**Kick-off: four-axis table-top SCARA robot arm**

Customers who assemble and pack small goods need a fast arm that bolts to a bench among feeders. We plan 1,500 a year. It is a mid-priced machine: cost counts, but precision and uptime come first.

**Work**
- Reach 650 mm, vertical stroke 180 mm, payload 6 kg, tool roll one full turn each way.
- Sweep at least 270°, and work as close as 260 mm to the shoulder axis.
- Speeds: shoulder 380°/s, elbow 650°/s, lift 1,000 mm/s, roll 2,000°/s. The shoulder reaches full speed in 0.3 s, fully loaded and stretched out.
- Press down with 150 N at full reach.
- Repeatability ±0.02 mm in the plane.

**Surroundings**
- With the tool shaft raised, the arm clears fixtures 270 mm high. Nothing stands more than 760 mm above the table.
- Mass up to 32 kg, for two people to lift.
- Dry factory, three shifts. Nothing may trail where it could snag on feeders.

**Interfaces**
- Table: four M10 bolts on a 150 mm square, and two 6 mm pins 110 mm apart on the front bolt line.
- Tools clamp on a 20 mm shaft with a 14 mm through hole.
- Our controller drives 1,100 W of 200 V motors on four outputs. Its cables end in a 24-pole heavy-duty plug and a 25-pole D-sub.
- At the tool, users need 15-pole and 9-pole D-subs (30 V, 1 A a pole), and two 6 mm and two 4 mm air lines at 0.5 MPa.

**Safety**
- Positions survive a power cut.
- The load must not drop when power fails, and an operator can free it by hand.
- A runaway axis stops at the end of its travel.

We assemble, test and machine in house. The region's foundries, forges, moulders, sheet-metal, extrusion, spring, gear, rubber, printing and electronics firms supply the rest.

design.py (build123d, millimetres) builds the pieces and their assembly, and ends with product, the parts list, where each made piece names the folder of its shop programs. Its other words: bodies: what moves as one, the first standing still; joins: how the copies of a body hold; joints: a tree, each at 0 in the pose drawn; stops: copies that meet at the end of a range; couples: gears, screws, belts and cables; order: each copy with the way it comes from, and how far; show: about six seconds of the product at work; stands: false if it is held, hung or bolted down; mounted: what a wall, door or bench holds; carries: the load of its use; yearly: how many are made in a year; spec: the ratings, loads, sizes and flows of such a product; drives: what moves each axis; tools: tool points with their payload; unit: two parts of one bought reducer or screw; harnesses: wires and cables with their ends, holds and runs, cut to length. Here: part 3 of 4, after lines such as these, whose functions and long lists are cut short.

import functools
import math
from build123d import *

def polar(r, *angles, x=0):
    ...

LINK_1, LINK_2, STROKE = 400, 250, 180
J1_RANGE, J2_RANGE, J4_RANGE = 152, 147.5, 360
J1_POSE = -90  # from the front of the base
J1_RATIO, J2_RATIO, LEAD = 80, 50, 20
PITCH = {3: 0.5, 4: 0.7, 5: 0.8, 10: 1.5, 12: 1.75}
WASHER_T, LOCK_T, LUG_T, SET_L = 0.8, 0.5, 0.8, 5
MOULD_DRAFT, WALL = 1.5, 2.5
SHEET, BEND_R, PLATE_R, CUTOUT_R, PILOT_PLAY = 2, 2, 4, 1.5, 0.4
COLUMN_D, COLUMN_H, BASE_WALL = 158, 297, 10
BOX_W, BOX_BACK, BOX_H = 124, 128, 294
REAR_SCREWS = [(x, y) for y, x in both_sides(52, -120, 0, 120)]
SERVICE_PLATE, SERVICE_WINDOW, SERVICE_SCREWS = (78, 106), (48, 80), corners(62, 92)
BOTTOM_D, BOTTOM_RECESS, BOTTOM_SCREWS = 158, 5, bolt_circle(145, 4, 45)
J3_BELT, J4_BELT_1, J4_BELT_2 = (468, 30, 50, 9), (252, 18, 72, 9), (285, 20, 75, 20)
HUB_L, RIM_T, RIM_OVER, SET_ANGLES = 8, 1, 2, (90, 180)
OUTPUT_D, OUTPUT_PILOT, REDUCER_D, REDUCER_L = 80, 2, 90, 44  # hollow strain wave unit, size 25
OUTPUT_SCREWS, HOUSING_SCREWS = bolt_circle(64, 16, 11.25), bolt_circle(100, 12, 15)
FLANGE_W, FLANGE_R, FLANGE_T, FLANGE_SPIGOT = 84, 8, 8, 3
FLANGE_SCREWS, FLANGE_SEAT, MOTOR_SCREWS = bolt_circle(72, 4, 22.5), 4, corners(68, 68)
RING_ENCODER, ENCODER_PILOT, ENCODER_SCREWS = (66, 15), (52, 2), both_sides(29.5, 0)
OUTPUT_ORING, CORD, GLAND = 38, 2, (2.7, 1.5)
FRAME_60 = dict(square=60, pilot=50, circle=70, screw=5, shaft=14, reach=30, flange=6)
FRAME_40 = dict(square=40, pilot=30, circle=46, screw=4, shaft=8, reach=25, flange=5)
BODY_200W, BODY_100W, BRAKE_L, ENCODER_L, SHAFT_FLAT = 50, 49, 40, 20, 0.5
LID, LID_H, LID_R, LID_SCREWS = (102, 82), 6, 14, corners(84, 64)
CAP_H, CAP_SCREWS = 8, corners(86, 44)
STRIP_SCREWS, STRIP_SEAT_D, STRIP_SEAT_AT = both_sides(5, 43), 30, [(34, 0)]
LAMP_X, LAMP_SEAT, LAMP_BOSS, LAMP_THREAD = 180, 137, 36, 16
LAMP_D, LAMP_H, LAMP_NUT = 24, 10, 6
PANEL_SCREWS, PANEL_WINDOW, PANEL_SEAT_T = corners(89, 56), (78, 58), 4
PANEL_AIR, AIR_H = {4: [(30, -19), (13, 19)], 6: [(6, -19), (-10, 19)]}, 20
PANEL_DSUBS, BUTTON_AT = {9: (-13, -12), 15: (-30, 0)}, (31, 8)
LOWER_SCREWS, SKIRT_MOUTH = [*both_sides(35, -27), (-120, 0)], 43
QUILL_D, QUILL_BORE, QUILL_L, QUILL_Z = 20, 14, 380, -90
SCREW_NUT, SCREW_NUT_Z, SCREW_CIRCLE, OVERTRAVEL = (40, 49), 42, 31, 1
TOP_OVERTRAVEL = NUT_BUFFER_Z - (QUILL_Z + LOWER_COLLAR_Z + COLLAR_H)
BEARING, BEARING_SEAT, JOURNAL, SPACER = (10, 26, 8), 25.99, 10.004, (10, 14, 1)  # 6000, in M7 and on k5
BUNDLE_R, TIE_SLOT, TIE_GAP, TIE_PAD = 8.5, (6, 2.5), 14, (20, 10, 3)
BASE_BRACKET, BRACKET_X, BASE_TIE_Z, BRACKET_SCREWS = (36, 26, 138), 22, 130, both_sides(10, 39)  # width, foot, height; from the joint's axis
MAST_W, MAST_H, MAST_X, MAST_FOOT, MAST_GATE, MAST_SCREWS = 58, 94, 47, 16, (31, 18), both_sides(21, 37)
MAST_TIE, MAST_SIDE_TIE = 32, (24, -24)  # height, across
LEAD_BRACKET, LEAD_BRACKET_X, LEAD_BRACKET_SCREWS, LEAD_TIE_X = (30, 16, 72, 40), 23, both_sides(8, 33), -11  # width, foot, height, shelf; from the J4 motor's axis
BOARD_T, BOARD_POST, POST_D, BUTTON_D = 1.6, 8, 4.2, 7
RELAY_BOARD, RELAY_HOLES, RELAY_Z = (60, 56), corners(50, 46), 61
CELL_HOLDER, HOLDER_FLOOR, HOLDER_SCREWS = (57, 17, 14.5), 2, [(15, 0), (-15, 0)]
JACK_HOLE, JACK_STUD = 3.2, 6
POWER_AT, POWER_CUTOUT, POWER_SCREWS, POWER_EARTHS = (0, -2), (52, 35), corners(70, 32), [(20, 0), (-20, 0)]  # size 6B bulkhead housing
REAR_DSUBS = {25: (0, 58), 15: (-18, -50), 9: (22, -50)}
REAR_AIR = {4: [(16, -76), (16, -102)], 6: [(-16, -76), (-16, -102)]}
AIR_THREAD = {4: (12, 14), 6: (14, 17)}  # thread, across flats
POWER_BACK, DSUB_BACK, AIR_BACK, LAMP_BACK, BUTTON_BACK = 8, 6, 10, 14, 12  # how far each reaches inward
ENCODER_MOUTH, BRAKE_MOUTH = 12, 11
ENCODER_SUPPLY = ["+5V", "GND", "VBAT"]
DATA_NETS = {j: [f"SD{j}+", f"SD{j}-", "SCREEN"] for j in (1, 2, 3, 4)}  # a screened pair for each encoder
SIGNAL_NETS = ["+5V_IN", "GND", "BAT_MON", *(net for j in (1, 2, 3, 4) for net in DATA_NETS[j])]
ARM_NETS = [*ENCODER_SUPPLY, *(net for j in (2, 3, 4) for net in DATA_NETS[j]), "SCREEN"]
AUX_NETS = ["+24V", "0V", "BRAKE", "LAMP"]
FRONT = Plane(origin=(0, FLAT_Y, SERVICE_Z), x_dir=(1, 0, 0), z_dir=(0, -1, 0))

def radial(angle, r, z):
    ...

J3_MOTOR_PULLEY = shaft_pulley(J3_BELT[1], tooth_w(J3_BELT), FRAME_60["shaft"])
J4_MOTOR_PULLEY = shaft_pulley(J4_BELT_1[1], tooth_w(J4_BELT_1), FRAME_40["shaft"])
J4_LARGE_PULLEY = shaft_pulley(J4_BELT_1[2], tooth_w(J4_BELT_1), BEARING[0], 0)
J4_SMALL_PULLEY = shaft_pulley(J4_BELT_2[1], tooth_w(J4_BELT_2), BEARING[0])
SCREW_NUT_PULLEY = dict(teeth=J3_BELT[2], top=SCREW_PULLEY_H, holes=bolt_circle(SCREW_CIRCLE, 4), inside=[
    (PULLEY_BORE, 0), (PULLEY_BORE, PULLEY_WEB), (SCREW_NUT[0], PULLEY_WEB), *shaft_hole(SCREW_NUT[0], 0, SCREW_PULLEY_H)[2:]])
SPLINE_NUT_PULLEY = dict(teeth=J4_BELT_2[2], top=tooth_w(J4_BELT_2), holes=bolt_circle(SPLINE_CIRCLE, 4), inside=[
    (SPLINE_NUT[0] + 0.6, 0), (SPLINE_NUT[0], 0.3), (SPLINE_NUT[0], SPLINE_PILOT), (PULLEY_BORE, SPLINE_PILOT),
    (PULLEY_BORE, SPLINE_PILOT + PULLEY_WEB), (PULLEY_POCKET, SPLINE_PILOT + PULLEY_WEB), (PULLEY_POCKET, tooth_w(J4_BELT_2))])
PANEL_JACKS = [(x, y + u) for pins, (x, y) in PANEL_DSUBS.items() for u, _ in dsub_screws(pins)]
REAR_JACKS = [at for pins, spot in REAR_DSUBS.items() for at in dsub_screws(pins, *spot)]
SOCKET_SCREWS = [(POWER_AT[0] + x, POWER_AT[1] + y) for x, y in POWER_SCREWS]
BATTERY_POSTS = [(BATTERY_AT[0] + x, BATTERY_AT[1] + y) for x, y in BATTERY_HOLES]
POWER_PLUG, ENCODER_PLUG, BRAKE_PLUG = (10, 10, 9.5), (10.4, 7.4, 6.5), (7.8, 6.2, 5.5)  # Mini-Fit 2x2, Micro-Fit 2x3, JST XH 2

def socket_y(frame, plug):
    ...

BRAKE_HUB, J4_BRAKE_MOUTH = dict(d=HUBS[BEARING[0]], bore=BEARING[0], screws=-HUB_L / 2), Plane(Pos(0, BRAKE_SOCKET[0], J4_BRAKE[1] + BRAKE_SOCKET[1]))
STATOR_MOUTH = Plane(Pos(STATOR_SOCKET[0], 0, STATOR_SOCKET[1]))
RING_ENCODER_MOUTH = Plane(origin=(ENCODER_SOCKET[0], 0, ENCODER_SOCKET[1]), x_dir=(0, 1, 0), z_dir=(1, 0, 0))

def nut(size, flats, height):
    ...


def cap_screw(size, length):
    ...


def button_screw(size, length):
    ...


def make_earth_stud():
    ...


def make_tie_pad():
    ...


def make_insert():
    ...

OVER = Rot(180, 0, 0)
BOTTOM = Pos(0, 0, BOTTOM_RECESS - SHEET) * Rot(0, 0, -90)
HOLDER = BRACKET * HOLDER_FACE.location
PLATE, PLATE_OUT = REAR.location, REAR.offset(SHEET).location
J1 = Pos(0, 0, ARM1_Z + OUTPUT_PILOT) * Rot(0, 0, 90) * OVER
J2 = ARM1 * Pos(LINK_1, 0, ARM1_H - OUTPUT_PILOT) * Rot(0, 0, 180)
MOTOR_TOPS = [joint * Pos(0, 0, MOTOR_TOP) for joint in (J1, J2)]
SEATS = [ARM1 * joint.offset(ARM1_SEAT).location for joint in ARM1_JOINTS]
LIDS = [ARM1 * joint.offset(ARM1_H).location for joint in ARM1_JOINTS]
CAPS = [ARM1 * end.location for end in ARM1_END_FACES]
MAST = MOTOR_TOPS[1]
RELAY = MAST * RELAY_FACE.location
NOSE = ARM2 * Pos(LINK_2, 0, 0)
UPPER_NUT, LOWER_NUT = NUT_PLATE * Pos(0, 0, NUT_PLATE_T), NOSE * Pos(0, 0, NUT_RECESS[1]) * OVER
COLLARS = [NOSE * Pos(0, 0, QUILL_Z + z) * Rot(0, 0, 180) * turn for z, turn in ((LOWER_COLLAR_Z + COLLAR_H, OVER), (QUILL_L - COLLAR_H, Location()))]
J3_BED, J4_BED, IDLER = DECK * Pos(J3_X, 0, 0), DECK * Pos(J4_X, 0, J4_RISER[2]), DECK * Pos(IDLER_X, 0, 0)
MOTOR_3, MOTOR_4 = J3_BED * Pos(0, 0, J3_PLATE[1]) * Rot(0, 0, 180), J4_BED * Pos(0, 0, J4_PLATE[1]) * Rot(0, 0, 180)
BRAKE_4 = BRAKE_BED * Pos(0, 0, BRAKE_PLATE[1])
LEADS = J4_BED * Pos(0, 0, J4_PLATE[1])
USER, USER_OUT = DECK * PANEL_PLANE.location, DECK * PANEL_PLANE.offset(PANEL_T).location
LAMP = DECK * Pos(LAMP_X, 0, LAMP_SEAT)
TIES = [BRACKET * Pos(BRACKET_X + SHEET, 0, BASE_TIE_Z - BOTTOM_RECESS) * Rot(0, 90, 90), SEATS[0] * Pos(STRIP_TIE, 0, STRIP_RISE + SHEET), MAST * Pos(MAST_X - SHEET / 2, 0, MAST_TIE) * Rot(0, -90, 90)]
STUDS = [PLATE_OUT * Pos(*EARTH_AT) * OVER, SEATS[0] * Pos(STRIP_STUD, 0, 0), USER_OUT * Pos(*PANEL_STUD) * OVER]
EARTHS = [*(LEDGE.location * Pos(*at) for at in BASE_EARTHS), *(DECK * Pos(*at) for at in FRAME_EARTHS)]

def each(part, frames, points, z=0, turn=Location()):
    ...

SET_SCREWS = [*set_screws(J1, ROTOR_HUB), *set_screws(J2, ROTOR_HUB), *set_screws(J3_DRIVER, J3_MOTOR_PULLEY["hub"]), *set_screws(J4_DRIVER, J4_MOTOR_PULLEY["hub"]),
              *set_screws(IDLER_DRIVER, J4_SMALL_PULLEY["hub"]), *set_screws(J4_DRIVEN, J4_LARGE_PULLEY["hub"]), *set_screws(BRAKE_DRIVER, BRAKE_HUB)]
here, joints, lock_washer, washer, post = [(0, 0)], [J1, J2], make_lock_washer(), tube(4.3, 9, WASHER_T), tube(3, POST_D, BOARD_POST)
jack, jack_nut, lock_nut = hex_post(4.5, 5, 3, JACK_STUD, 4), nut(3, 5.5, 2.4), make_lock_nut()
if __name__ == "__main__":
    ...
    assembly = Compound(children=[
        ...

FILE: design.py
        *each(button_screw(3, 8), LIDS, LID_SCREWS, WALL) + each(button_screw(3, 8), CAPS, CAP_SCREWS, WALL) + each(button_screw(3, 8), NOSE * OVER, LOWER_SCREWS, WALL),  # Lid screw
        *each(button_screw(3, 6), USER_OUT, PANEL_SCREWS),  # Panel screw
        *each(make_insert(), USER, PANEL_SCREWS),  # Insert
        *each(button_screw(4, 8), PLATE_OUT, REAR_SCREWS) + each(button_screw(4, 8), FRONT.location, SERVICE_SCREWS, SHEET) + each(button_screw(4, 8), BOTTOM, BOTTOM_SCREWS, 0, OVER),  # Plate screw
        *each(button_screw(4, 10), BOTTOM, BRACKET_SCREWS, 0, OVER),  # Bracket screw
        *each(button_screw(3, 4), HOLDER, HOLDER_SCREWS, HOLDER_FLOOR),  # Holder screw
        *each(cap_screw(4, 8), MAST, MAST_SCREWS, SHEET) + each(cap_screw(4, 8), LEADS, LEAD_BRACKET_SCREWS, SHEET),  # Mast screw
        *each(cap_screw(4, 12), PLATE_OUT, SOCKET_SCREWS, 4),  # Socket screw
        *each(lock_nut, BOTTOM, BRACKET_SCREWS, 2 * SHEET) + each(lock_nut, PLATE, SOCKET_SCREWS, 0, OVER),  # Lock nut
        *each(jack, PLATE_OUT, REAR_JACKS, 1) + each(jack, USER_OUT, PANEL_JACKS, 1),  # Jack screw
        *each(jack_nut, PLATE, REAR_JACKS, 0, OVER * Rot(0, 0, 90)) + each(jack_nut, USER, PANEL_JACKS, 0, OVER),  # Jack nut
        *each(post, PLATE_OUT, BATTERY_POSTS, 0, OVER) + each(post, RELAY, RELAY_HOLES),  # Board standoff
        *each(button_screw(3, 6), PLATE_OUT, BATTERY_POSTS, -BOARD_POST - BOARD_T, OVER) + each(button_screw(3, 6), RELAY, RELAY_HOLES, BOARD_POST + BOARD_T),  # Board screw
        *each(make_tie_pad(), TIES, here),  # Tie pad
        *each(make_earth_stud(), STUDS, here),  # Earth stud
        *each(lock_washer, STUDS, here, SHEET + LUG_T) + each(lock_washer, EARTHS, here, LUG_T) + each(lock_washer, SEATS[0], STRIP_SCREWS, SHEET),  # Lock washer
        *each(cap_screw(4, 8), EARTHS, here, LUG_T + LOCK_T),  # Earth screw
        *each(nut(4, 7, 3.2), STUDS, here, SHEET + LUG_T + LOCK_T),  # Earth nut
    ])


# ---- Wiring
# Rails, all from the controller, which holds the mains fuse and the motors' overload trips, and whose two-channel stop circuit cuts the amplifiers and the brake output:
#   200 V three-phase from four amplifiers, by pins 1-12 of the power socket: J1 and J2 2.5 A (9.3 peak), J3 1.6 A (5.8), J4 0.9 A (3.1).
#   Earth, by the socket's leading contacts to the connector plate and the base casting; from there to the J1 motor and both links; from the second link to its motors and the user panel.
#   24 V 0.8 A, pins 21-24, to the relay board: output for both brakes (0.55 A), the release button's feed, lamp output.
#   5 V 0.4 A and a screened RS-485 pair for each encoder, by the signal socket to the battery board, from there to the J1 encoder and the relay board, and on to the J2, J3 and J4 encoders.
#   3.6 V from the lithium cell behind the service plate, through a resistor and a diode, keeps the turn counts. User lines: 24 cores of 30 V 1 A, and four air tubes of 0.59 MPa.
#   Where they lie beside the phases, all signals and the encoders' supply are screened, and all is insulated for 600 V. The screens run on by their drain wires through every plug;
#   the encoders' are earthed at the battery board's standoffs, the user's at the shells of their sockets.

def spot(frame, x=0, y=0, z=0):
    return [round(v, 2) for v in (frame * Pos(x, y, z)).position]


def way(frame, x=0, y=0, z=1):
    return [round(v, 4) for v in (frame * Pos(x, y, z)).position - frame.position]


UP, DOWN, BACK, FORE, RIGHT, LEFT = [0, 0, 1], [0, 0, -1], [0, 1, 0], [0, -1, 0], [1, 0, 0], [-1, 0, 0]
MOTOR_WIRE = {1: ("AWG20", 2.5), 2: ("AWG20", 2.5), 3: ("AWG22", 1.6), 4: ("AWG22", 0.9)}
POWER_MOUTHS = {1: J1 * STATOR_MOUTH.location, 2: J2 * STATOR_MOUTH.location,
                3: MOTOR_3 * Pos(0, socket_y(FRAME_60, POWER_PLUG), BODY_200W), 4: MOTOR_4 * Pos(0, socket_y(FRAME_40, POWER_PLUG), BODY_100W)}
ENCODER_MOUTHS = {1: MOTOR_TOPS[0] * RING_ENCODER_MOUTH.location, 2: MOTOR_TOPS[1] * RING_ENCODER_MOUTH.location,
                  3: MOTOR_3 * Pos(0, -socket_y(FRAME_60, ENCODER_PLUG), BODY_200W + BRAKE_L + ENCODER_MOUTH), 4: MOTOR_4 * Pos(0, -socket_y(FRAME_40, ENCODER_PLUG), BODY_100W + ENCODER_MOUTH)}
BRAKE_MOUTHS = {3: MOTOR_3 * Pos(0, -socket_y(FRAME_60, BRAKE_PLUG), BODY_200W + BRAKE_MOUTH), 4: BRAKE_4 * J4_BRAKE_MOUTH.location}
PHASES = (("U", "red"), ("V", "white"), ("W", "black"))
USER_COLOURS, SUPPLY_COLOURS = ("white", "brown", "green"), ("red", "black", "orange")
USER_TRIPLE, SUPPLY_TRIPLE = (0.14, 2.5), (0.34, 3.2)  # mm2 a core, across the jacket
USER_PLUGS = {15: ("DF11 2x10", -459), 9: ("DF11 2x6", -480)}  # housing, and its place along the link
BASE_PLUGS = {"elbow": ("Mini-Fit 2x2", 178), "quill": ("Mini-Fit 2x3", 161), "24V": ("Micro-Fit 2x2", 145),
              "rear15": (USER_PLUGS[15][0], 120), "rear9": (USER_PLUGS[9][0], 98)}  # housing, and its height in the rear box
POWER_PLUGS, BOX_SIDE = ("elbow", "quill", "24V"), BOX_W / 2 - BASE_WALL
# The arm's harness is tied and bonded to the strip on the bench, and slid into the first link with it; its ends are threaded through the two sleeves, plug by plug.
# The other ties are closed with each joint at mid-range, where it lies untwisted. The order lays it in one step
ON_STRIP = {"after": "Earth nut-2"}
TUBES = [(hose, k) for hose in (4, 6) for k in (1, 2)]


def motor_end(j, part, by, mouths):
    return {"on": f"J{j} {part}-1", "by": by, "at": spot(mouths[j]), "out": way(mouths[j]), "row": way(mouths[j], 1, 0, 0), "keyed": f"marked J{j}, and cut to its own length"}


def power_end(j):
    return motor_end(j, "motor stator", "Mini-Fit 2x2", POWER_MOUTHS)


def encoder_end(j):
    return motor_end(j, "encoder", "Micro-Fit 2x3", ENCODER_MOUTHS)

def board_end(name, ref):
    return {"board": f"{name} board-1", "ref": ref, "keyed": f"marked {ref}"}


def panel_end(panel, copy, by, frame, at, back):
    return {"on": panel, "drawn": copy, "by": by, "at": spot(frame, *at, -back), "out": way(frame, z=-1)}


def tube_end(hose, k, frame, at):
    return {"on": f"Air fitting {hose}-{k}", "by": "fitting", "at": spot(frame, *at, -AIR_BACK), "out": way(frame, z=-1)}


def stud_end(k, out):
    return {"on": f"Earth stud-{k}", "by": "ring M4", "at": spot(STUDS[k - 1], z=SHEET), "out": out, "row": way(STUDS[k - 1])}


def earth_end(k, out):
    return {"on": f"Earth screw-{k}", "by": "ring M4", "at": spot(EARTHS[k - 1]), "out": out, "row": way(EARTHS[k - 1])}


def earth_wire(start, end, size="AWG18"):
    return ["PE", start, end, f"{size} PTFE flex 600 V green-yellow"]


def socket_earth(name, k, lug, *via):
    contact = {"on": "Power socket-1", "by": "ferrule", "at": spot(PLATE_OUT * Pos(*POWER_AT), *POWER_EARTHS[k], -POWER_BACK), "out": FORE}
    return {"name": name, "after": "Socket screw-1", "ends": {"contact": contact, "lug": lug}, "runs": [["contact", *via, "lug"]], "wires": [earth_wire("contact.1", "lug.1", "AWG16")]}


def inline_end(body, by, at, out, row, mates):
    """Half of a plug pair, reached through the rear opening or the user panel's window."""
    return {"body": body, "by": by, "at": at, "out": out, "row": row, "mates": mates}


def base_plug(name, out, mates):
    by, z = BASE_PLUGS[name]
    return inline_end("base", by, [8 - BOX_SIDE, 72, z], out, UP, mates)


def user_plug(pins, out, mates):
    by, x = USER_PLUGS[pins]
    return inline_end("arm 2", by, [x, 6, 594], out, RIGHT, mates)


def lamp_plug(out, mates):
    return inline_end("arm 2", "JST SM 2", [-546, 4, 577], out, BACK, mates)


def mount(copy, at, along):
    """A self-adhesive tie mount."""
    return {"by": "tape", "on": copy, "at": at, "along": along}


def wall_mount(y, z, r, along):
    """In the rear box, for a bundle of radius r."""
    return mount("Base-1", [r - BOX_SIDE, y, z], along)


def column_mount(angle, z, r, along):
    return mount("Base-1", [*polar(COLUMN_D / 2 - BASE_WALL - r, angle)[0], z], along)


def main_tie(k, bracket, along):
    return {"tie": bracket, "at": spot(TIES[k], z=TIE_PAD[2] + BUNDLE_R), "along": along}


def side_tie(x, y):
    """Round the mast's edge; x and y from that edge."""
    return {"tie": "Cable mast-1", "at": spot(MAST, MAST_X + x, y - MAST_W / 2, MAST_SIDE_TIE[0]), "along": DOWN}


def motor_mount(part, side, x, z, r, along):
    """On a flank of the J3 motor."""
    return mount(f"J3 {part}-1", spot(MOTOR_3, x, side * (FRAME_60["square"] / 2 + r), z), along)


def supply_wires(start, end, nets=ENCODER_SUPPLY, amps=0.1):
    return [[net, f"{start}.{k}", f"{end}.{k}", f"AWG26 PTFE flex {colour}", load] for k, (net, colour, load) in enumerate(zip(nets, SUPPLY_COLOURS, (amps, amps, 0.01)), 1)]


def phase_wires(j, start, first, end, last):
    """first, last: how many pins lie before this motor's at each end."""
    size, amps = MOTOR_WIRE[j]
    return [[f"{phase}{j}", f"{start}.{first + k}", f"{end}.{last + k}", f"{size} PTFE flex 600 V {colour}", amps] for k, (phase, colour) in enumerate(PHASES, 1)]


def aux_wires(start, first, end):
    return [[net, f"{start}.{first + k}", f"{end}.{k}", f"AWG24 PTFE flex 600 V {colour}", 0.6] for k, (net, colour) in enumerate(zip(AUX_NETS, ("red", "blue", "yellow", "orange")), 1)]


def data_pairs(start, end, *axes):
    """On the pins after the three supply wires; the third pin of each takes its screen's drain wire."""
    return [{"kind": "2x0.14 screened robot cable, PTFE 600 V twisted pair", "d": 2.4, "from": start, "to": end,
             "cores": [[net, str(k), str(k), colour, 0.05] for k, (net, colour) in enumerate(zip(DATA_NETS[j], ("blue", "white", "grey")), 3 * n + 1)]} for n, j in enumerate(axes, 1)]


def triple(start, end, first, cores, screen, drain, size=USER_TRIPLE):
    """Three twisted cores, each (net, colour, amps), from the pin first on; the screen's drain wire takes the pin drain."""
    return {"kind": f"3x{size[0]} screened robot cable, PTFE 600 V", "d": size[1], "from": start, "to": end,
            "cores": [*([net, str(k), str(k), colour, amps] for k, (net, colour, amps) in enumerate(cores, first)), [screen, str(drain), str(drain), "grey", 0.05]]}


def user_triples(pins):
    return [triple(f"rear{pins}", f"user{pins}", first, [(f"USER{pins}_{k}", colour, 1) for k, colour in enumerate(USER_COLOURS, first)], "SHELL", drain)
            for drain, first in enumerate(range(1, pins, 3), pins + 1)]


def user_lead(name, after, pins, plug, panel, k, frame, *via):
    """From a plug pair to the k-th D-sub of its size, which sits in frame; the screens' drain wires go to its shell."""
    copy = f"User socket {pins}-{k}"
    shell = {"on": copy, "by": "solder", "at": spot(frame, 0, 4.5, -DSUB_BACK), "out": way(frame, z=-1), "row": way(frame, 1, 0, 0), "pitch": 3}
    return {"name": f"{name} {pins}", "after": after, "ends": {"plug": plug, "socket": panel_end(panel, copy, f"D-sub {pins}", frame, (0, 0), DSUB_BACK), "shell": shell},
            "runs": [["plug", *via, "socket"], ["plug", *via, "shell"]],
            "wires": [*([f"USER{pins}_{n}", f"plug.{n}", f"socket.{n}", f"AWG26 PTFE flex 600 V {USER_COLOURS[(n - 1) % 3]}", 1] for n in range(1, pins + 1)),
                      *(["SHELL", f"plug.{pins + n}", f"shell.{n}", "AWG26 PTFE flex 600 V grey", 0.05] for n in range(1, pins // 3 + 1))]}


def encoder_lead(j, name, ref, *via):
    return {"name": f"J{j} encoder lead", "after": "Mast screw-1", "ends": {"board": board_end(name, ref), "encoder": encoder_end(j)},
            "runs": [{"via": ["board", *via, "encoder"], "cover": "braid"}], "wires": supply_wires("board", "encoder"), "cables": data_pairs("board", "encoder", j)}


HARNESSES = [
    {"name": "Arm", "after": "Mast screw-1",
     "ends": {
         **{name: base_plug(name, FORE, f"Power lead.{name}") for name in POWER_PLUGS},
         **{f"rear{pins}": base_plug(f"rear{pins}", FORE, f"Rear lead {pins}.plug") for pins in USER_PLUGS},
         **{f"user{pins}": user_plug(pins, BACK, f"User lead {pins}.plug") for pins in USER_PLUGS},
         **{f"in{hose}{k}": tube_end(hose, k, PLATE, REAR_AIR[hose][k - 1]) for hose, k in TUBES},
         **{f"out{hose}{k}": tube_end(hose, k + 2, USER, PANEL_AIR[hose][k - 1]) for hose, k in TUBES},
         **{f"m{j}": power_end(j) for j in (2, 3, 4)},
         "battery": board_end("Battery", "J3"), "relay": board_end("Relay", "J1"), "aux": board_end("Relay", "J5"),
         **{f"pe{k}": earth_end(k, RIGHT) for k in range(3, 8)}, "pe8": earth_end(8, LEFT), "strip": stud_end(2, LEFT) | ON_STRIP},
     "holds": {
         "base": main_tie(0, "Base cable bracket-1", RIGHT), "link": main_tie(1, "Arm cable strip-1", LEFT) | ON_STRIP, "mast": main_tie(2, "Cable mast-1", BACK),
         "column": column_mount(180, 135, BUNDLE_R + 0.5, FORE), "box": wall_mount(62, 204, 3.2, [0, 0.8, 0.6]), "earth": wall_mount(70, 76, 1.8, [0, -0.7, 0.7]),
         "brake": motor_mount("brake", 1, 16, 72, 7.6, [-0.6, 0, 0.8]), "housing": mount("Motor housing-2", spot(MAST, -15, FLANGE_W / 2 + 2, -4), LEFT),
         "stator": motor_mount("motor stator", 1, -10, 22, 1.5, LEFT)},
     "runs": [
         *([name, length, "column"] for name, length in zip(BASE_PLUGS, (85, 75, 75, 80, 85))),
         ["pe3", 70, [-19, 108, 57], [-34, 88, 62], "earth"],
         ["pe4", 78, [-19, 108, 44], [-34, 88, 56], "earth", 104, [-48, 44, 104], "column"],
         {"via": ["battery", 122, [12, 90, 222], [-22, 80, 216], [-44, 76, 213], "box", 100, [-54, 34, 164], "column"], "cover": "ties"},
         ["in41", 184, [-18, 90, 74], [-42, 58, 84], [-54, 28, 122], "column"],
         ["in42", 198, [-18, 90, 48], [-42, 58, 70], [-54, 28, 120], "column"],
         ["in61", 200, [8, 90, 74], [-34, 66, 82], [-52, 30, 120], "column"],
         ["in62", 215, [8, 90, 48], [-36, 68, 64], [-52, 30, 118], "column"],
         ["column", 83, [-42, -29, 131], "base"],
         # Over each joint the lines lie loose and greased, with no cover, and swing in a free loop beyond the sleeve: each takes the turn by itself, on half a metre
         ["base", 660, [38, -31, 116], [60, -8, 68], [40, 34, 32], [0, 56, 56], [-16, 42, 120], [-4, 8, 205], [2, 0, 250], [2, 0, 310], [-12, 0, 346], [-50, 0, 360], [-110, 0, 357], "link"],
         ["link", 115, [-125, 17, 345], [-90, 8, 337], "strip"],
         ["link", 685, [-290, 0, 346], [-355, 0, 342], [-388, 0, 358], [-402, 0, 392], [-403, 0, 470], [-412, 18, 525], [-422, 32, 572], [-416, 4, 607], [-392, -34, 597], [-374, -44, 554],
          [-366, -28, 515], "mast"],
         ["mast", 129, [-364, 22, 510], [-349, 38, 520], [-330, 26, 541], [-322, 7, 556], "relay"],
         ["mast", 105, [-364, 20, 510], [-348, 35, 526], [-330, 28, 548], "aux"],
         {"via": ["mast", 100, [-362, 26, 502], [-346, 33, 486], [-347, 12, 473], "m2"], "cover": "twisted"},
         {"via": ["mast", 95, [-368, 24, 503], [-388, 42, 480], "housing"], "cover": "twisted"},
         {"via": ["housing", 115, [-442, 43, 482], [-462, 46, 520], [-471, 43, 537], "m3"], "cover": "twisted"},
         {"via": ["housing", 80, [-450, 38, 480], "stator", 125, [-506, 36, 505], [-514, 34, 560], [-524, 29, 573], "m4"], "cover": "twisted"},
         ["mast", 90, [-365, 26, 500], [-374, 50, 474], "pe5"],
         ["m2", 75, [-342, 10, 470], [-346, 42, 470], "pe6"],
         ["m3", 135, [-468, 44, 536], [-440, 44, 505], [-406, 52, 476], "pe7"],
         ["m4", 145, [-526, 34, 572], [-514, 42, 545], [-498, 50, 475], "pe8"],
         {"via": ["mast", 142, [-372, 28, 509], [-402, 46, 508], [-440, 39, 515], "brake"], "cover": "ties"},
         ["brake", 92, [-472, 40, 574], [-461, 28, 593], "user15"],
         ["brake", 88, [-478, 39, 574], [-480, 26, 592], "user9"],
         ["brake", 145, [-485, 40, 574], [-515, 36, 576], [-536, 24, 584], "out41"],
         ["brake", 150, [-485, 36, 574], [-508, 14, 584], [-521, -12, 588], "out42"],
         ["brake", 140, [-482, 40, 566], [-508, 30, 574], [-520, 16, 588], "out61"],
         ["brake", 148, [-484, 34, 574], [-498, 10, 582], [-502, -14, 590], "out62"]],
     "wires": [
         *phase_wires(2, "elbow", 0, "m2", 0), *phase_wires(3, "quill", 0, "m3", 0), *phase_wires(4, "quill", 3, "m4", 0), *aux_wires("24V", 0, "aux"),
         *(earth_wire(f"pe{j + 4}.1", f"m{j}.4", MOTOR_WIRE[j][0]) for j in (2, 3, 4)), earth_wire("pe3.1", "strip.1"), earth_wire("pe4.1", "pe5.1")],
     "cables": [triple("battery", "relay", 1, zip(ENCODER_SUPPLY, SUPPLY_COLOURS, (0.3, 0.3, 0.01)), "SCREEN", len(ARM_NETS), SUPPLY_TRIPLE), *data_pairs("battery", "relay", 2, 3, 4), *user_triples(15), *user_triples(9),
                *({"kind": {4: "PU hose 4x2.5", 6: "PU hose 6x4"}[hose], "d": hose, "from": f"in{hose}{k}", "to": f"out{hose}{k}"} for hose, k in TUBES)]},
    {"name": "Power lead", "after": "Mast screw-1",
     "ends": {"power": panel_end("Connector plate-1", "Power socket-1", "heavy-duty 24", PLATE_OUT, POWER_AT, POWER_BACK) | {"amps": 10},
              **{name: base_plug(name, BACK, f"Arm.{name}") for name in POWER_PLUGS}, "m1": power_end(1), "pe2": earth_end(2, RIGHT)},
     "holds": {"wall": wall_mount(104, 190, 2, UP)},
     "runs": [*({"via": ["power", 110, [-2, 92, 150], [-16, 84, BASE_PLUGS[name][1]], [-34, 102, BASE_PLUGS[name][1]], name], "cover": "twisted"} for name in POWER_PLUGS),
              {"via": ["power", 115, [-4, 96, 140], [-40, 108, 150], "wall", 115, [-40, 88, 228], [-10, 56, 232], "m1"], "cover": "twisted"},
              ["wall", 145, [-48, 104, 140], [-21, 105, 76], "pe2"]],
     "wires": [*phase_wires(1, "power", 0, "m1", 0), *phase_wires(2, "power", 3, "elbow", 0), *phase_wires(3, "power", 6, "quill", 0), *phase_wires(4, "power", 9, "quill", 3),
               *aux_wires("power", 20, "24V"), earth_wire("pe2.1", "m1.4", MOTOR_WIRE[1][0])]},
    *(user_lead("Rear lead", "Mast screw-1", pins, base_plug(f"rear{pins}", BACK, f"Arm.rear{pins}"), "Connector plate-1", 1, PLATE_OUT * Pos(*REAR_DSUBS[pins]), *via)
      for pins, via in ((15, [105, [-30, 92, 114], [8, 92, 104]]), (9, [65, [-34, 96, 96]]))),
    socket_earth("Plate earth", 0, stud_end(1, RIGHT), 65, [-16, 104, 140], [-10, 112, 122]),
    socket_earth("Base earth", 1, earth_end(1, RIGHT), 125, [22, 96, 135], [8, 85, 112], [-6, 105, 86]),
    {"name": "Signal lead", "after": "Jack screw-1",
     "ends": {"socket": panel_end("Connector plate-1", "Signal socket-1", "D-sub 25", PLATE_OUT, REAR_DSUBS[25], DSUB_BACK), "board": board_end("Battery", "J1")},
     "runs": [["socket", 90, [0, 100, 210], [0, 88, 230], [0, 98, 249], "board"]],
     "wires": supply_wires("socket", "board", SIGNAL_NETS, 0.4), "cables": data_pairs("socket", "board", *DATA_NETS)},
    {"name": "Cell lead", "after": "Mast screw-1",
     "ends": {"holder": {"on": "Cell holder-1", "by": "lead", "at": spot(HOLDER, -CELL_HOLDER[0] / 2, 0, 5), "out": DOWN, "row": RIGHT, "pitch": 4}, "board": board_end("Battery", "J4")},
     "holds": {"column": column_mount(220, 150, 1.2, UP), "box": wall_mount(64, 240, 1.2, BACK)},
     "runs": [{"via": ["holder", 150, [-16, -31, 42], [-46, -40, 66], "column", 150, [-60, -18, 205], [-50, 38, 236], "box", 100, [-42, 88, 254], [-28, 94, 246], "board"], "cover": "twisted"}],
     "wires": [["CELL", "holder.1", "board.1", "AWG26 red", 0.01], ["GND", "holder.2", "board.2", "AWG26 black", 0.01]]},
    encoder_lead(1, "Battery", "J2", 130, [-20, 94, 212], [-4, 80, 200], [4, 68, 216]),
    encoder_lead(2, "Relay", "J2", 80, [-322, -4, 520], [-322, -2, 498]),
    {"name": "Quill encoder leads", "after": "Mast screw-1",
     "ends": {**{f"board{j}": board_end("Relay", f"J{j}") for j in (3, 4)}, **{f"encoder{j}": encoder_end(j) for j in (3, 4)}},
     "holds": {"edge": side_tie(0, -3.5), "ring": mount("J2 encoder-1", spot(MAST, 0, -RING_ENCODER[0] / 2 - 3.2, 6), LEFT), "brake": motor_mount("brake", -1, 14, 76, 3.2, UP)},
     "runs": [{"via": via, "cover": "braid"} for via in (
         ["board3", 100, [-321, -16, 550], [-334, -35, 538], [-351, -34, 520], "edge"], ["board4", 90, [-322, -16, 541], [-336, -34, 532], [-351, -34, 518], "edge"],
         ["edge", 65, [-364, -40, 482], "ring", 105, [-440, -36, 490], [-460, -34, 516], "brake"],
         ["brake", 115, [-452, -37, 572], [-463, -37, 592], "encoder3"],
         ["brake", 135, [-463, -42, 566], [-490, -44, 586], [-522, -32, 592], "encoder4"])],
     "wires": [wire for j in (3, 4) for wire in supply_wires(f"board{j}", f"encoder{j}")], "cables": [data_pairs(f"board{j}", f"encoder{j}", j)[0] for j in (3, 4)]},
    {"name": "Brake and panel leads", "after": "Mast screw-1",
     "ends": {"board3": board_end("Relay", "J6"), "board4": board_end("Relay", "J8"), **{f"brake{j}": motor_end(j, "brake", "JST XH 2", BRAKE_MOUTHS) for j in BRAKE_MOUTHS},
              "board": board_end("Relay", "J7"), "lamp": lamp_plug(RIGHT, "Lamp lead.plug"), "frame": earth_end(9, LEFT), "panel": stud_end(3, way(USER, -1, 0, 0)),
              "button": {"on": "Brake release button-1", "by": "spade 2.8", "at": spot(USER, *BUTTON_AT, -BUTTON_BACK), "out": way(USER, z=-1), "row": BACK, "pitch": 5}},
     "holds": {"edge": side_tie(3, 2), "housing": mount("Motor housing-2", spot(MAST, -20, -FLANGE_W / 2 - 2, -7), LEFT), "stator": motor_mount("motor stator", -1, -10, 22, 1.8, LEFT),
               "front": {"tie": "Lead bracket-1", "at": spot(LEADS, LEAD_TIE_X, 0, LEAD_BRACKET[2] + 3), "along": LEFT}},
     "runs": [["board3", 55, [-328, -20, 517], [-340, -32, 516], "edge"],
              ["board4", 70, [-326, -14, 519], [-340, -33, 518], "edge"],
              ["board", 105, [-326, 16, 538], [-330, -14, 524], [-342, -33, 520], "edge"],
              ["edge", 105, [-352, -40, 476], [-372, -46, 469], "housing", 75, [-452, -38, 479], "stator"],
              {"via": ["housing", 120, [-444, -43, 480], [-464, -45, 526], [-472, -41, 542], "brake3"], "cover": "twisted"},
              {"via": ["stator", 150, [-508, -38, 504], [-550, -34, 524], [-570, -26, 554], [-580, -20, 557], "brake4"], "cover": "twisted"},
              {"via": ["stator", 140, [-504, -34, 510], [-506, -30, 562], [-502, -12, 579], "front"], "cover": "braid"},
              ["frame", 170, [-498, -48, 480], [-510, -34, 560], [-502, -14, 578], "front"],
              ["front", 14, "lamp"],
              ["front", 75, [-540, -4, 577], [-548, -14, 577], [-532, -14, 579], "button"],
              ["front", 95, [-534, 6, 586], [-512, 4, 592], [-498, 2, 606], "panel"]],
     "wires": [*([net, f"board{j}.{k}", f"brake{j}.{k}", f"AWG24 {colour}", 0.3] for j in BRAKE_MOUTHS for k, (net, colour) in enumerate((("COIL", "yellow"), ("0V", "blue")), 1)),
               ["BUTTON", "board.1", "button.1", "AWG24 red", 0.6], ["RELEASE", "board.2", "button.2", "AWG24 yellow", 0.6],
               ["LAMP_OUT", "board.3", "lamp.1", "AWG26 orange", 0.02], ["0V", "board.4", "lamp.2", "AWG26 blue", 0.02], earth_wire("frame.1", "panel.1", "AWG20")]},
    {"name": "Lamp lead", "after": "Cover screw-1",
     "ends": {"plug": lamp_plug(LEFT, "Brake and panel leads.lamp"), "lamp": {"on": "Lamp body-1", "by": "lead", "at": spot(LAMP, z=-LAMP_BACK), "out": DOWN, "row": BACK, "pitch": 5}},
     "runs": [{"via": ["plug", 110, [-564, 14, 566], [-572, 32, 552], [-582, 14, 556], "lamp"], "cover": "twisted"}],
     "wires": [["LAMP_OUT", "plug.1", "lamp.1", "AWG26 orange", 0.02], ["0V", "plug.2", "lamp.2", "AWG26 blue", 0.02]]},
    *(user_lead("User lead", "Jack screw-7", pins, user_plug(pins, FORE, f"Arm.user{pins}"), "User panel-1", 2, USER_OUT * Pos(*PANEL_DSUBS[pins]) * Rot(0, 0, -90), 60, [x - 8, -12, 596], [x - 20, -2, 602])
      for pins, (_, x) in USER_PLUGS.items()),
]


# ---- Product

def copies(name, first, last=None):
    return [f"{name}-{k}" for k in (range(first, last + 1) if last else range(1, first + 1))]


def share(name, count, k):
    """The k-th set of count copies."""
    return copies(name, count * (k - 1) + 1, count * k)


def made(material, finish, *names):
    return {name: {"folder": name.lower().replace(" ", "_"), "material": material, "finish": finish} for name in names}


def threads(d, at, z0, z1, male=False, pitch=None):
    return [{"male": male, "d": d, "pitch": pitch or PITCH[d], "from": [x, y, z0], "to": [x, y, z1]} for x, y in at]


def unit(name, finish, material, grams, tapped_holes=None):
    return {"bought": name, "finish": finish, "material": material, "grams": grams, **({"threads": tapped_holes} if tapped_holes else {})}


def hub_threads(hub):
    return [{"male": False, "d": 4, "pitch": PITCH[4], **{end: spot(radial(angle, d / 2, hub["screws"])) for end, d in (("from", hub["d"]), ("to", hub["bore"]))}} for angle in SET_ANGLES]


def bought_pulley(size, wheel, grams):
    return unit(f"timing pulley 3GT, {wheel['teeth']} teeth, for a {size[3]} mm belt, bore {wheel['hub']['bore']} H7", "aluminium", "aluminium", grams, hub_threads(wheel["hub"]))


def reducer_pieces(j, ratio, filling):
    name = f"strain wave reducer, size 25, {ratio}:1, hollow shaft, with crossed roller bearing, sealed, {filling}"
    return {f"{j} circular spline": unit(name, "steel", "steel", 1100, threads(5, FLANGE_SCREWS, REDUCER_L, REDUCER_L - 12)),
            f"{j} crossed rollers": unit(name, "steel", "steel", 40),
            f"{j} flexspline": unit(name, "steel", "steel", 540, threads(4, OUTPUT_SCREWS, 0, 12)),
            f"{j} wave generator": unit(name, "steel", "steel", 380)}


def motor_pieces(j, rating, *grams):
    name = f"AC servo motor {j}, 200 V {rating}, 17-bit absolute encoder"
    parts = (("motor stator", "black paint", "steel"), ("motor rotor", "steel", "steel"), ("encoder", "black plastic", "PBT-GF30"), ("brake", "dark grey paint", "steel"))
    return {f"{j} {part}": unit(name, finish, material, g) for (part, finish, material), g in zip(parts, grams)}


def joint_motor_pieces(j):
    kit = f"frameless AC servo motor {j}, frame 76, 200 V 400 W 1.27 N m, 6000 rpm"
    sensor = f"hollow-shaft absolute encoder {j}, 17-bit, inductive, battery-backed, 5 V, 6000 rpm"
    return {f"{j} motor stator": unit(kit, "black paint", "steel", 400), f"{j} motor rotor": unit(kit, "steel", "steel", 95),
            f"{j} encoder": unit(sensor, "black paint", "aluminium", 90), f"{j} code ring": unit(sensor, "steel", "steel", 25)}


def reducer(j):
    return [f"J{j} {part}-1" for part in ("circular spline", "crossed rollers", "flexspline", "wave generator")]


def motor(j):
    return [f"J{j} motor stator-1", f"J{j} encoder-1", *(["J3 brake-1"] if j == 3 else []), f"J{j} motor rotor-1"]


def drive_housing(j):
    """What of a joint drive stands still with its reducer's housing."""
    return [*reducer(j)[:2], *motor(j)[:2], f"Motor flange-{j}", f"Motor housing-{j}", f"Sleeve bush-{j}", f"Diamond pin-{j}",
            *share("Housing screw", 12, j), *share("Flange screw", 4, j), *share("Motor screw", 4, j), *share("Encoder screw", 2, j)]


def drive_rotor(j):
    return [f"J{j} wave generator-1", f"Rotor shaft-{j}", f"J{j} motor rotor-1", f"J{j} code ring-1", *share("Set screw", 2, j)]


def put(what, start=None, travel=40):
    return {"put": [what] if isinstance(what, str) else what, **({"from": start, "travel": travel} if start else {})}


def tighten(pair):
    return [put(f"Set screw-{k + 1}", way(SET_SCREWS[k]), 12) for k in (2 * pair - 2, 2 * pair - 1)]


def motor_group(j, wheel, plate, screws, out):
    back = [-v for v in out]
    return {"group": f"J{j} motor", "steps": [put(motor(j)), put(wheel, back), *tighten(j), put(plate, back), put(screws, out, 130)]}


def rotor_steps(j, out):
    """Magnets and code ring are bonded on their shaft, and balanced with it."""
    return [{"group": f"J{j} rotor", "steps": [put(f"Rotor shaft-{j}"), put(f"J{j} motor rotor-1", out, 50), put(f"J{j} code ring-1", out, 20)]}, put(f"@J{j} rotor", out), *tighten(j)]


def stator_steps(j, out):
    """Two guide rods in the flange's tapped holes keep the stator off the magnets as it goes on."""
    return [put(f"Motor flange-{j}", out, 70), put(share("Flange screw", 4, j), out, 70),
            {"group": f"J{j} stator", "steps": [put(f"Motor housing-{j}"), put(f"J{j} motor stator-1", [-v for v in out], 50)]}, put(f"@J{j} stator", out, 70), put(share("Motor screw", 4, j), out, 70),
            {"group": f"J{j} sensor", "steps": [put(f"J{j} encoder-1"), put(f"Sleeve bush-{j}", out, 20)]}, put(f"@J{j} sensor", out), put(share("Encoder screw", 2, j), out)]


def stud_steps(k):
    out = way(STUDS[k - 1])
    return [put(f"Earth stud-{k}", [-v for v in out], 15), put(f"Lock washer-{k}", out, 15), put(f"Earth nut-{k}", out, 15)]


def earth_steps(first, last):
    out = way(EARTHS[first - 1])
    return [put(copies("Lock washer", len(STUDS) + first, len(STUDS) + last), out), put(copies("Earth screw", first, last), out)]


def hinge(name, on, moves, frame, limits=None):
    return {"name": name, "type": "hinge", "on": on, "moves": moves, "at": spot(frame), "axis": UP, **({"range": limits} if limits else {})}


SCREW_SPLINE = "ball screw spline 20 x 20, hollow shaft with rotary ball screw nut"
ROTARY_SPLINE = "rotary ball spline nut 20 with two-row bearing"
BRAKE_NAME = "spring-applied brake 24 V 6 W, 1 N m, with splined hub"
LAMP_NAME = "LED dome lamp 24 V 0.3 W, orange"
WHITE, GREY = "#f1f1ee paint", "#a9a9a7 paint"
HERE = [(0, 0)]
SLACK = [[-2.5, 0, 0], [0, 0, 130]]  # a rimmed pulley drops into its slack belt, and is then drawn back

product = {
    "name": "SCARA robot, 650 mm reach, 6 kg",
    "yearly": 1500,
    "pieces": {
        **made("aluminium A356", WHITE, "Base", "Arm 2 frame"),
        **made("aluminium A356", GREY, "Arm 1"),
        **made("ABS V0", "#f1f1ee plastic", "Arm 2 cover", "Lower cover"),
        **made("ABS V0", "#dcdcda plastic", "Joint cover", "End cap"),
        **made("aluminium 6061-T6", "aluminium", "Motor flange", "Motor housing", "Cable sleeve", "Nut plate", "Idler housing", "J4 motor plate", "Motor riser", "Screw nut pulley", "Spline nut pulley"),
        **made("alloy steel 42CrMo4", "steel", "Idler shaft"),
        **made("steel C45", "steel", "Rotor shaft"),
        **made("free-cutting steel 11SMnPb30", "zinc steel", "Brake post"),
        **made("acetal (POM)", "white plastic", "Sleeve bush"),
        **made("stainless steel 303", "stainless steel", "Stop collar"),
        **made("steel DC01", GREY, "Service plate"),
        **made("steel DC01", "#8c8c8c paint", "User panel"),
        **made("steel DC01", "zinc steel", "Connector plate", "Bottom cover", "Base cable bracket", "Lead bracket"),
        **made("structural steel S355", "zinc steel", "Base ring", "Arm cable strip", "Cable mast"),
        **made("mild steel S235", "zinc steel", "J3 motor plate", "Brake plate"),
        **made("TPU", "#d8d8d0 plastic", "Stop pad", "Elbow stop pad", "Lift buffer"),
        **made("TPU", "#707070 plastic", "Nut buffer"),
        **made("FR4", "green plastic", "Battery board", "Relay board"),
        **reducer_pieces("J1", J1_RATIO, "greased, 5600 rpm"), **reducer_pieces("J2", J2_RATIO, "oil-filled, 7500 rpm"),
        **joint_motor_pieces("J1"), **joint_motor_pieces("J2"),
        **motor_pieces("J3", "200 W 0.64 N m with 24 V spring-applied brake", 510, 290, 50, 550), **motor_pieces("J4", "100 W 0.32 N m", 290, 85, 25),
        "J4 brake": unit(BRAKE_NAME, "dark grey paint", "steel", 220),
        "J4 brake hub": unit(BRAKE_NAME, "steel", "steel", 30, hub_threads(BRAKE_HUB)),
        "Quill": unit(SCREW_SPLINE, "steel", "steel", 445),
        "Ball screw nut": unit(SCREW_SPLINE, "steel", "steel", 390, threads(5, SCREW_NUT_PULLEY["holes"], -33, -24)),
        "Screw nut bearing": unit(SCREW_SPLINE, "steel", "steel", 160),
        # The spline nut is sold matched to the quill, with caged balls; it goes in first, on the keeper tube that it comes on, which the quill pushes out
        "Ball spline nut": unit(ROTARY_SPLINE, "steel", "steel", 440, threads(5, SPLINE_NUT_PULLEY["holes"], -16, -7)),
        "Spline nut bearing": unit(ROTARY_SPLINE, "steel", "steel", 160),
        **{name: unit(f"timing belt {size[0]}-3GT-{size[3]}", "black rubber", "rubber CR", round(size[0] * size[3] * 0.0025))
           for name, size in (("J3 belt", J3_BELT), ("J4 first belt", J4_BELT_1), ("J4 second belt", J4_BELT_2))},
        "J3 motor pulley": bought_pulley(J3_BELT, J3_MOTOR_PULLEY, 22),
        "J4 motor pulley": bought_pulley(J4_BELT_1, J4_MOTOR_PULLEY, 9),
        "J4 large pulley": bought_pulley(J4_BELT_1, J4_LARGE_PULLEY, 107),
        "J4 small pulley": bought_pulley(J4_BELT_2, J4_SMALL_PULLEY, 16),
        **{name: unit("low head cap screw DIN 7984 M5x12", "blackened steel", "steel", 3, threads(5, HERE, 0, -12, True)) for name in ("Pulley screw", "Flange screw")},
        "Output O-ring": {"bought": f"ORING {OUTPUT_ORING}x{CORD}"},
        "Idler bearing inner": {"bought": "BEARING 6000"},
        "Idler bearing outer": {"bought": "BEARING 6000"},
        "Idler spacer": unit("shim ring {} x {} x {}".format(*SPACER), "steel", "steel", 0.6),
        "Diamond pin": unit("diamond locating pin, hardened, shank 4 p6 x 5, head 3.97 x 4", "steel", "steel", 0.7),
        "Snap ring": unit("round wire snap ring DIN 7993 A 20", "blackened steel", "spring steel", 1.5),
        "Cell holder": unit("holder for one AA cell, with leads", "black plastic", "PP", 6),
        "Backup cell": unit("lithium thionyl chloride primary cell ER14505, size AA, 3.6 V", "#5a3c8c plastic", "steel", 18),
        "Tie pad": unit("self-adhesive silicone pad 20 x 10 x 3", "black rubber", "silicone", 0.7),
        "Post washer": unit("thick washer DIN 7349 4.3", "zinc steel", "steel", 1.2),
        "Lock washer": unit("toothed lock washer DIN 6797 A 4.3", "zinc steel", "steel", 0.12),
        "Jack screw": unit("D-sub jack screw M3", "nickel", "brass", 1, threads(3, HERE, 0, -JACK_STUD, True)),
        "Power socket": unit("heavy-duty bulkhead socket 6B with locking lever, male insert of 24 poles and leading earth, 250 V 10 A", "dark grey paint", "aluminium", 150),
        "Signal socket": unit("D-sub 25 panel socket", "nickel", "steel", 12),
        "User socket 15": unit("D-sub 15 panel socket", "nickel", "steel", 9),
        "User socket 9": unit("D-sub 9 panel socket", "nickel", "steel", 7),
        **{f"Air fitting {hose}": unit(f"push-in bulkhead union for {hose} mm tube", finish, "brass", 3 * hose, threads(AIR_THREAD[hose][0], HERE, 0, 11, True, 1))
           for hose, finish in ((4, "white plastic"), (6, "black plastic"))},
        **{f"Fitting nut {hose}": unit(f"panel nut M{size}x1", "nickel", "brass", 0.36 * hose, threads(size, HERE, 0, 3, pitch=1)) for hose, (size, _) in AIR_THREAD.items()},
        "Brake release button": unit("sealed push button 125 V 1 A, M7, with 2.8 tabs", "grey plastic", "PBT-GF30", 3, threads(BUTTON_D, HERE, 0, 5, True, 0.75)),
        "Button nut": unit("panel nut M7x0.75", "nickel", "brass", 1, threads(BUTTON_D, HERE, 0, 2, pitch=0.75)),
        "Lamp body": unit(LAMP_NAME, "#c4c4c4 plastic", "PC", 11, threads(LAMP_THREAD, HERE, -9, 0, True, 1)),
        "Lamp lens": unit(LAMP_NAME, "#f07800 plastic", "PC", 4),
        "Lamp nut": unit("panel nut M16x1", "black plastic", "PA6", 1, threads(LAMP_THREAD, HERE, 0, LAMP_NUT, pitch=1)),
        **{name: {"bought": size} for name, size in {
            "Stop bolt": "ISO4762 M12x20", "Elbow stop bolt": "ISO4762 M10x16", "Ring screw": "ISO4762 M5x20", "Housing screw": "ISO4762 M4x12", "Output screw": "ISO4762 M4x16",
            "Motor screw": "ISO4762 M5x50", "J3 motor screw": "ISO4762 M5x12", "J4 motor screw": "ISO4762 M4x12", "Set screw": "ISO4026 M4x5",
            "Bearing screw": "ISO4762 M4x12", "Nut plate screw": "ISO4762 M4x12", "Post screw": "ISO4762 M4x10", "Washer": "ISO7089 M4", "Slot screw": "ISO4762 M4x14",
            "Dowel": "ISO2338 4x10", "Strip screw": "ISO4762 M4x10", "Riser screw": "ISO4762 M4x50", "Holder screw": "ISO7380 M3x4", "Earth screw": "ISO4762 M4x8",
            "Idler screw": "ISO4762 M4x14", "Collar screw": "ISO4762 M4x12", "Cover screw": "ISO4762 M4x10", "Lid screw": "ISO7380 M3x8", "Panel screw": "ISO7380 M3x6",
            "Insert": "INSERT M3x4", "Plate screw": "ISO7380 M4x8", "Bracket screw": "ISO7380 M4x10", "Mast screw": "ISO4762 M4x8", "Socket screw": "ISO4762 M4x12",
            "Board standoff": "STANDOFF M3x8", "Board screw": "ISO7380 M3x6", "Earth stud": "STUD M4x10", "Earth nut": "ISO4032 M4",
            "Lock nut": "ISO10511 M4", "Jack nut": "ISO4032 M3", "Encoder screw": "ISO4762 M3x20", "Brake screw": "ISO4762 M3x25"}.items()},
    },
    "bodies": {
        "base": ["Base-1"],
        "J1 input": drive_rotor(1),
        "arm 1": ["Arm 1-1", "J1 flexspline-1", "J2 flexspline-1", *copies("Cable sleeve", 2), *copies("Output O-ring", 2), *copies("Output screw", 32), *copies("Diamond pin", 3, 4),
                  "Arm cable strip-1", *copies("Strip screw", 2), *copies("Lock washer", 13, 14), "Tie pad-2", "Earth stud-2", "Lock washer-2", "Earth nut-2",
                  *copies("Joint cover", 2), *copies("End cap", 2), *copies("Lid screw", 16), "Stop pad-1", "Elbow stop bolt-1"],
        "arm 2": ["Arm 2 frame-1", *drive_housing(2), "Arm 2 cover-1", "Lower cover-1", "User panel-1", "Cable mast-1", "Tie pad-3", "Relay board-1", "Screw nut bearing-1", "Spline nut bearing-1", "Nut plate-1",
                  "J3 motor plate-1", *motor(3)[:-1], "J4 motor plate-1", *motor(4)[:-1], "J3 belt-1", "J4 first belt-1", "J4 second belt-1", "Idler housing-1", *copies("Idler bearing outer", 2),
                  *copies("Motor riser", 2), "User socket 15-2", "User socket 9-2", *(f"{part} {hose}-{k}" for part in ("Air fitting", "Fitting nut") for hose in (4, 6) for k in (3, 4)),
                  "Brake release button-1", "Button nut-1", "Lamp body-1", "Lamp lens-1", "Lamp nut-1", "Elbow stop pad-1", *copies("J3 motor screw", 4), *copies("J4 motor screw", 2),
                  *copies("Bearing screw", 8), *copies("Nut plate screw", 3), *copies("Washer", 12), *copies("Slot screw", 4), *copies("Riser screw", 4), *copies("Idler screw", 4), *copies("Cover screw", 4),
                  *copies("Lid screw", 17, 19), *copies("Panel screw", 4), *copies("Insert", 4), *copies("Mast screw", 4), *copies("Jack screw", 7, 10), *copies("Board standoff", 5, 8),
                  "J4 brake-1", "Brake plate-1", *copies("Brake post", 2), *copies("Post washer", 4), *copies("Post screw", 4), *copies("Brake screw", 3), "Lead bracket-1", *copies("Board screw", 5, 8), *copies("Jack nut", 7, 10),
                  "Earth stud-3", "Lock washer-3", "Earth nut-3", *copies("Earth screw", 5, 9), *copies("Lock washer", 8, 12)],
        "J2 input": drive_rotor(2),
        "spline nut": ["Ball spline nut-1", "Spline nut pulley-1", *copies("Pulley screw", 4), "Nut buffer-1"],
        "quill": ["Quill-1", *copies("Stop collar", 2), *copies("Collar screw", 2), *copies("Snap ring", 2)],
        "screw nut": ["Ball screw nut-1", "Screw nut pulley-1", *copies("Pulley screw", 5, 8), "Lift buffer-1"],
        "J3 rotor": ["J3 motor rotor-1", "J3 motor pulley-1", *share("Set screw", 2, 3)],
        "J4 rotor": ["J4 motor rotor-1", "J4 motor pulley-1", *share("Set screw", 2, 4)],
        "idler": ["Idler shaft-1", *copies("Idler bearing inner", 2), *copies("Idler spacer", 2), "J4 small pulley-1", "J4 large pulley-1", "J4 brake hub-1", *copies("Set screw", 9, 14)],
    },
    "joins": [
        *([f"Sleeve bush-{j}", f"J{j} encoder-1", how] for j in (1, 2) for how in ("press", "snap")),
        *([f"J{j} {part}-1", f"{host}-{j}", "glue"] for j in (1, 2) for part, host in (("motor stator", "Motor housing"), ("motor rotor", "Rotor shaft"), ("code ring", "Rotor shaft"))),  # retaining compound for 180 C
        ["Dowel-1", "Base-1", "press"],
        # A keyed punch sets each pin's lands across the radius. All four go into the bare pieces, so that no press force passes a reducer's bearing
        *([pin, host, "press"] for pin, host in zip(copies("Diamond pin", 4), ("Base ring-1", "Arm 2 frame-1", "Arm 1-1", "Arm 1-1"))),
        *([f"Idler bearing outer-{k}", "Idler housing-1", "press"] for k in (1, 2)),
        *([f"Idler bearing inner-{k}", "Idler shaft-1", "press"] for k in (1, 2)),
        *([f"Stop collar-{k}", "Quill-1", "clamp"] for k in (1, 2)),
        ["Stop pad-1", "Arm 1-1", "press"],
        ["Elbow stop pad-1", "Arm 2 frame-1", "press"],
        *([ring, "Quill-1", "snap"] for ring in copies("Snap ring", 2)),
        ["Nut buffer-1", "Ball spline nut-1", "glue"],
        ["Lift buffer-1", "Ball screw nut-1", "glue"],
        ["Backup cell-1", "Cell holder-1", "snap"],
        *([insert, "Arm 2 cover-1", "press"] for insert in copies("Insert", 4)),  # knurled and set hot
        # Standoffs and studs are self-clinching
        *([post, "Connector plate-1", "press"] for post in [*copies("Board standoff", 4), "Earth stud-1"]),
        *([post, "Cable mast-1", "press"] for post in copies("Board standoff", 5, 8)),
        ["Earth stud-2", "Arm cable strip-1", "press"],
        ["Earth stud-3", "User panel-1", "press"],
        *([pad, on, "glue"] for pad, on in zip(copies("Tie pad", 3), ("Base cable bracket-1", "Arm cable strip-1", "Cable mast-1"))),
    ],
    "joints": [
        hinge("shoulder", "base", "arm 1", J1, [-J1_RANGE - J1_POSE, J1_RANGE - J1_POSE]),
        hinge("elbow", "arm 1", "arm 2", J2, [-J2_RANGE, J2_RANGE]),
        hinge("roll", "arm 2", "spline nut", LOWER_NUT, [-J4_RANGE, J4_RANGE]),
        {"name": "lift", "type": "slide", "on": "spline nut", "moves": "quill", "at": spot(LOWER_NUT), "axis": UP, "range": [-STROKE, 0]},
        hinge("J1 input", "base", "J1 input", J1),
        hinge("J2 input", "arm 2", "J2 input", J2),
        hinge("screw nut", "arm 2", "screw nut", UPPER_NUT),
        hinge("J3 rotor", "arm 2", "J3 rotor", MOTOR_3),
        hinge("idler", "arm 2", "idler", IDLER),
        hinge("J4 rotor", "arm 2", "J4 rotor", MOTOR_4),
    ],
    "stops": [{"joint": "lift", "at": -STROKE - OVERTRAVEL, "between": ["Stop collar-2", "Lift buffer-1"]},
              {"joint": "lift", "at": TOP_OVERTRAVEL, "between": ["Stop collar-1", "Nut buffer-1"]}],

    "couples": [
        {"follows": "J1 input", "drive": "shoulder", "ratio": -J1_RATIO, "between": ["J1 wave generator-1", "J1 flexspline-1"], "unit": True},
        {"follows": "J2 input", "drive": "elbow", "ratio": J2_RATIO, "between": ["J2 wave generator-1", "J2 flexspline-1"], "unit": True},
        # The screw nut turns by the roll as well, so that the quill keeps its height; a couple has one driver, and the lift's "with" names the other
        {"follows": "screw nut", "drive": "lift", "ratio": -360 / LEAD, "between": ["Ball screw nut-1", "Quill-1"], "unit": True},
        {"follows": "J3 rotor", "drive": "screw nut", "ratio": J3_BELT[2] / J3_BELT[1], "between": ["J3 motor pulley-1", "Screw nut pulley-1"], "belt": "J3 belt-1"},
        {"follows": "idler", "drive": "roll", "ratio": J4_BELT_2[2] / J4_BELT_2[1], "between": ["J4 small pulley-1", "Spline nut pulley-1"], "belt": "J4 second belt-1"},
        {"follows": "J4 rotor", "drive": "idler", "ratio": J4_BELT_1[2] / J4_BELT_1[1], "between": ["J4 motor pulley-1", "J4 large pulley-1"], "belt": "J4 first belt-1"},
    ],
    # Full speed is 5500 to 6000 rpm at the motors. The elbow shares the shoulder's reducer size, whose bore the harness needs, and runs in oil for its speed.
    "drives": [
        {"joint": "shoulder", "by": ["J1 motor stator-1", "J1 motor rotor-1"], "rated": 76, "peak": 178, "speed": 420},
        {"joint": "elbow", "by": ["J2 motor stator-1", "J2 motor rotor-1"], "rated": 47, "peak": 127, "speed": 720},
        {"joint": "lift", "by": ["J3 motor stator-1", "J3 motor rotor-1"], "rated": 280, "peak": 840, "speed": 1100, "brake": True, "with": "roll"},
        {"joint": "roll", "by": ["J4 motor stator-1", "J4 motor rotor-1"], "rated": 4.3, "peak": 12.9, "speed": 2400, "brake": True},
    ],
    "tools": [{"on": "Quill-1", "at": spot(NOSE, z=QUILL_Z), "payload_kg": 6}],
    "harnesses": HARNESSES,
    # Set screws, pulley screws, stop bolts and jack nuts go in with medium thread locker; the quill is greased. Each belt is tensioned by its plate's slots.
    # Earth nuts and screws are run on early here; the fitter takes them off again for the lugs
    "order": [
        put("Base-1"), put("Dowel-1", UP), *earth_steps(1, 4),
        {"group": "shoulder reducer", "steps": [
            put("Base ring-1"), put("Diamond pin-1", UP), put(reducer(1), UP, 80), put(share("Housing screw", 12, 1), UP), *rotor_steps(1, DOWN), *stator_steps(1, DOWN)]},
        put("@shoulder reducer", UP, 110), put(copies("Ring screw", 8), UP), put("Stop bolt-1", UP),
        put("Output O-ring-1", UP), put("Cable sleeve-1", UP, 130),
        {"group": "bottom", "steps": [
            put("Bottom cover-1"), put("Base cable bracket-1", UP), put(copies("Bracket screw", 2), DOWN), put(copies("Lock nut", 2), UP), put("Tie pad-1", way(TIES[0])),
            put("Cell holder-1", FORE), put(copies("Holder screw", 2), FORE)]},
        put("@bottom", DOWN, 130), put(copies("Plate screw", 11, 14), DOWN),
        {"group": "first link", "steps": [put("Arm 1-1"), put("Diamond pin-3", DOWN), put("Diamond pin-4", UP), put("Stop pad-1", DOWN), put("Elbow stop bolt-1", UP)]},
        put("@first link", UP), put(share("Output screw", 16, 1), UP, 80),
        {"group": "second link", "steps": [
            put("Arm 2 frame-1"), put("Diamond pin-2", DOWN), put("Elbow stop pad-1", DOWN), *earth_steps(5, 9),
            {"group": "elbow reducer", "steps": [put(reducer(2)), *rotor_steps(2, UP)]},
            put("@elbow reducer", DOWN, 120), put(share("Housing screw", 12, 2), DOWN),
            *stator_steps(2, UP), put("Output O-ring-2", DOWN), put("Cable sleeve-2", DOWN, 130),
            put(["Spline nut bearing-1", "Ball spline nut-1"], DOWN, 60), put(copies("Bearing screw", 4), DOWN, 70), put("Nut buffer-1", DOWN),
            put("Spline nut pulley-1", UP, 60), put(copies("Pulley screw", 4), UP, 60)]},
        put("@second link", UP, 80), put(share("Output screw", 16, 2), DOWN, 80),
        {"group": "idler unit", "steps": [
            put("Idler housing-1"), put(["Idler bearing outer-1", "Idler bearing inner-1"], DOWN), put("Idler shaft-1", UP, 80), put(["Idler bearing outer-2", "Idler bearing inner-2"], UP, 60),
            put("Idler spacer-1", DOWN), put("J4 small pulley-1", DOWN), *tighten(5), put("Idler spacer-2", UP, 50), put("J4 large pulley-1", UP, 50), *tighten(6),
            put("J4 brake hub-1", UP), *tighten(7), put(copies("Brake post", 2), UP), put(copies("Post washer", 2), DOWN), put(copies("Post screw", 2), DOWN)]},
        put("J4 second belt-1", UP, 60),
        {"group": "quill unit", "steps": [
            put(["Quill-1", "Ball screw nut-1", "Screw nut bearing-1"]), put("Nut plate-1", DOWN, 190), put(copies("Bearing screw", 5, 8), UP),
            put("Screw nut pulley-1", DOWN, 170), put(copies("Pulley screw", 5, 8), DOWN), put("J3 belt-1", DOWN, 170), put("Lift buffer-1", UP, 210)]},
        put("@quill unit", UP, 190), put(copies("Nut plate screw", 3), UP),
        {"put": ["@idler unit"], "path": SLACK}, put(share("Washer", 4, 3), UP), put(copies("Idler screw", 4), UP),
        motor_group(3, "J3 motor pulley-1", "J3 motor plate-1", copies("J3 motor screw", 4), UP),
        {"put": ["@J3 motor"], "path": SLACK}, put(share("Washer", 4, 1), UP, 130), put(copies("Slot screw", 4), UP, 130),
        put(copies("Motor riser", 2), UP), put("J4 first belt-1", UP),
        motor_group(4, "J4 motor pulley-1", "J4 motor plate-1", copies("J4 motor screw", 2), UP),
        {"put": ["@J4 motor"], "path": SLACK}, put(share("Washer", 4, 2), UP, 90), put(copies("Riser screw", 4), UP, 120),
        put("Lead bracket-1", UP, 90), put(copies("Mast screw", 3, 4), UP, 90),
        put("Brake plate-1", UP, 90), put(copies("Post washer", 3, 4), UP), put(copies("Post screw", 3, 4), UP), put("J4 brake-1", UP, 90), put(copies("Brake screw", 3), UP, 90),
        put("Stop collar-2", UP), put("Snap ring-1", UP), put("Collar screw-2", way(COLLARS[1], 0, -1, 0)),  # each collar is slid past its ring's groove, and back against the ring
        {"group": "strip", "steps": [put("Arm cable strip-1"), put("Tie pad-2", UP), *stud_steps(2)]},
        {"put": ["@strip"], "path": [[0, 0, 8], [280, 0, 0]]}, put(copies("Lock washer", 13, 14), UP, 80), put(copies("Strip screw", 2), UP, 80),
        {"group": "mast", "steps": [
            put("Cable mast-1"), put(copies("Board standoff", 5, 8), LEFT, 15), put("Tie pad-3", LEFT), put("Relay board-1", RIGHT), put(copies("Board screw", 5, 8), RIGHT)]},
        put("@mast", UP, 140), put(copies("Mast screw", 2), UP, 140),
        {"group": "rear panel", "steps": [
            put("Connector plate-1"), put(copies("Board standoff", 4), BACK), *stud_steps(1), put("Battery board-1", FORE), put(copies("Board screw", 4), FORE),
            put(["Power socket-1", "Signal socket-1", "User socket 15-1", "User socket 9-1"], BACK), put([*copies("Socket screw", 4), *copies("Jack screw", 6)], BACK),
            put([*copies("Lock nut", 3, 6), *copies("Jack nut", 6)], FORE),
            put([*copies("Air fitting 4", 2), *copies("Air fitting 6", 2)], FORE), put([*copies("Fitting nut 4", 2), *copies("Fitting nut 6", 2)], BACK)]},
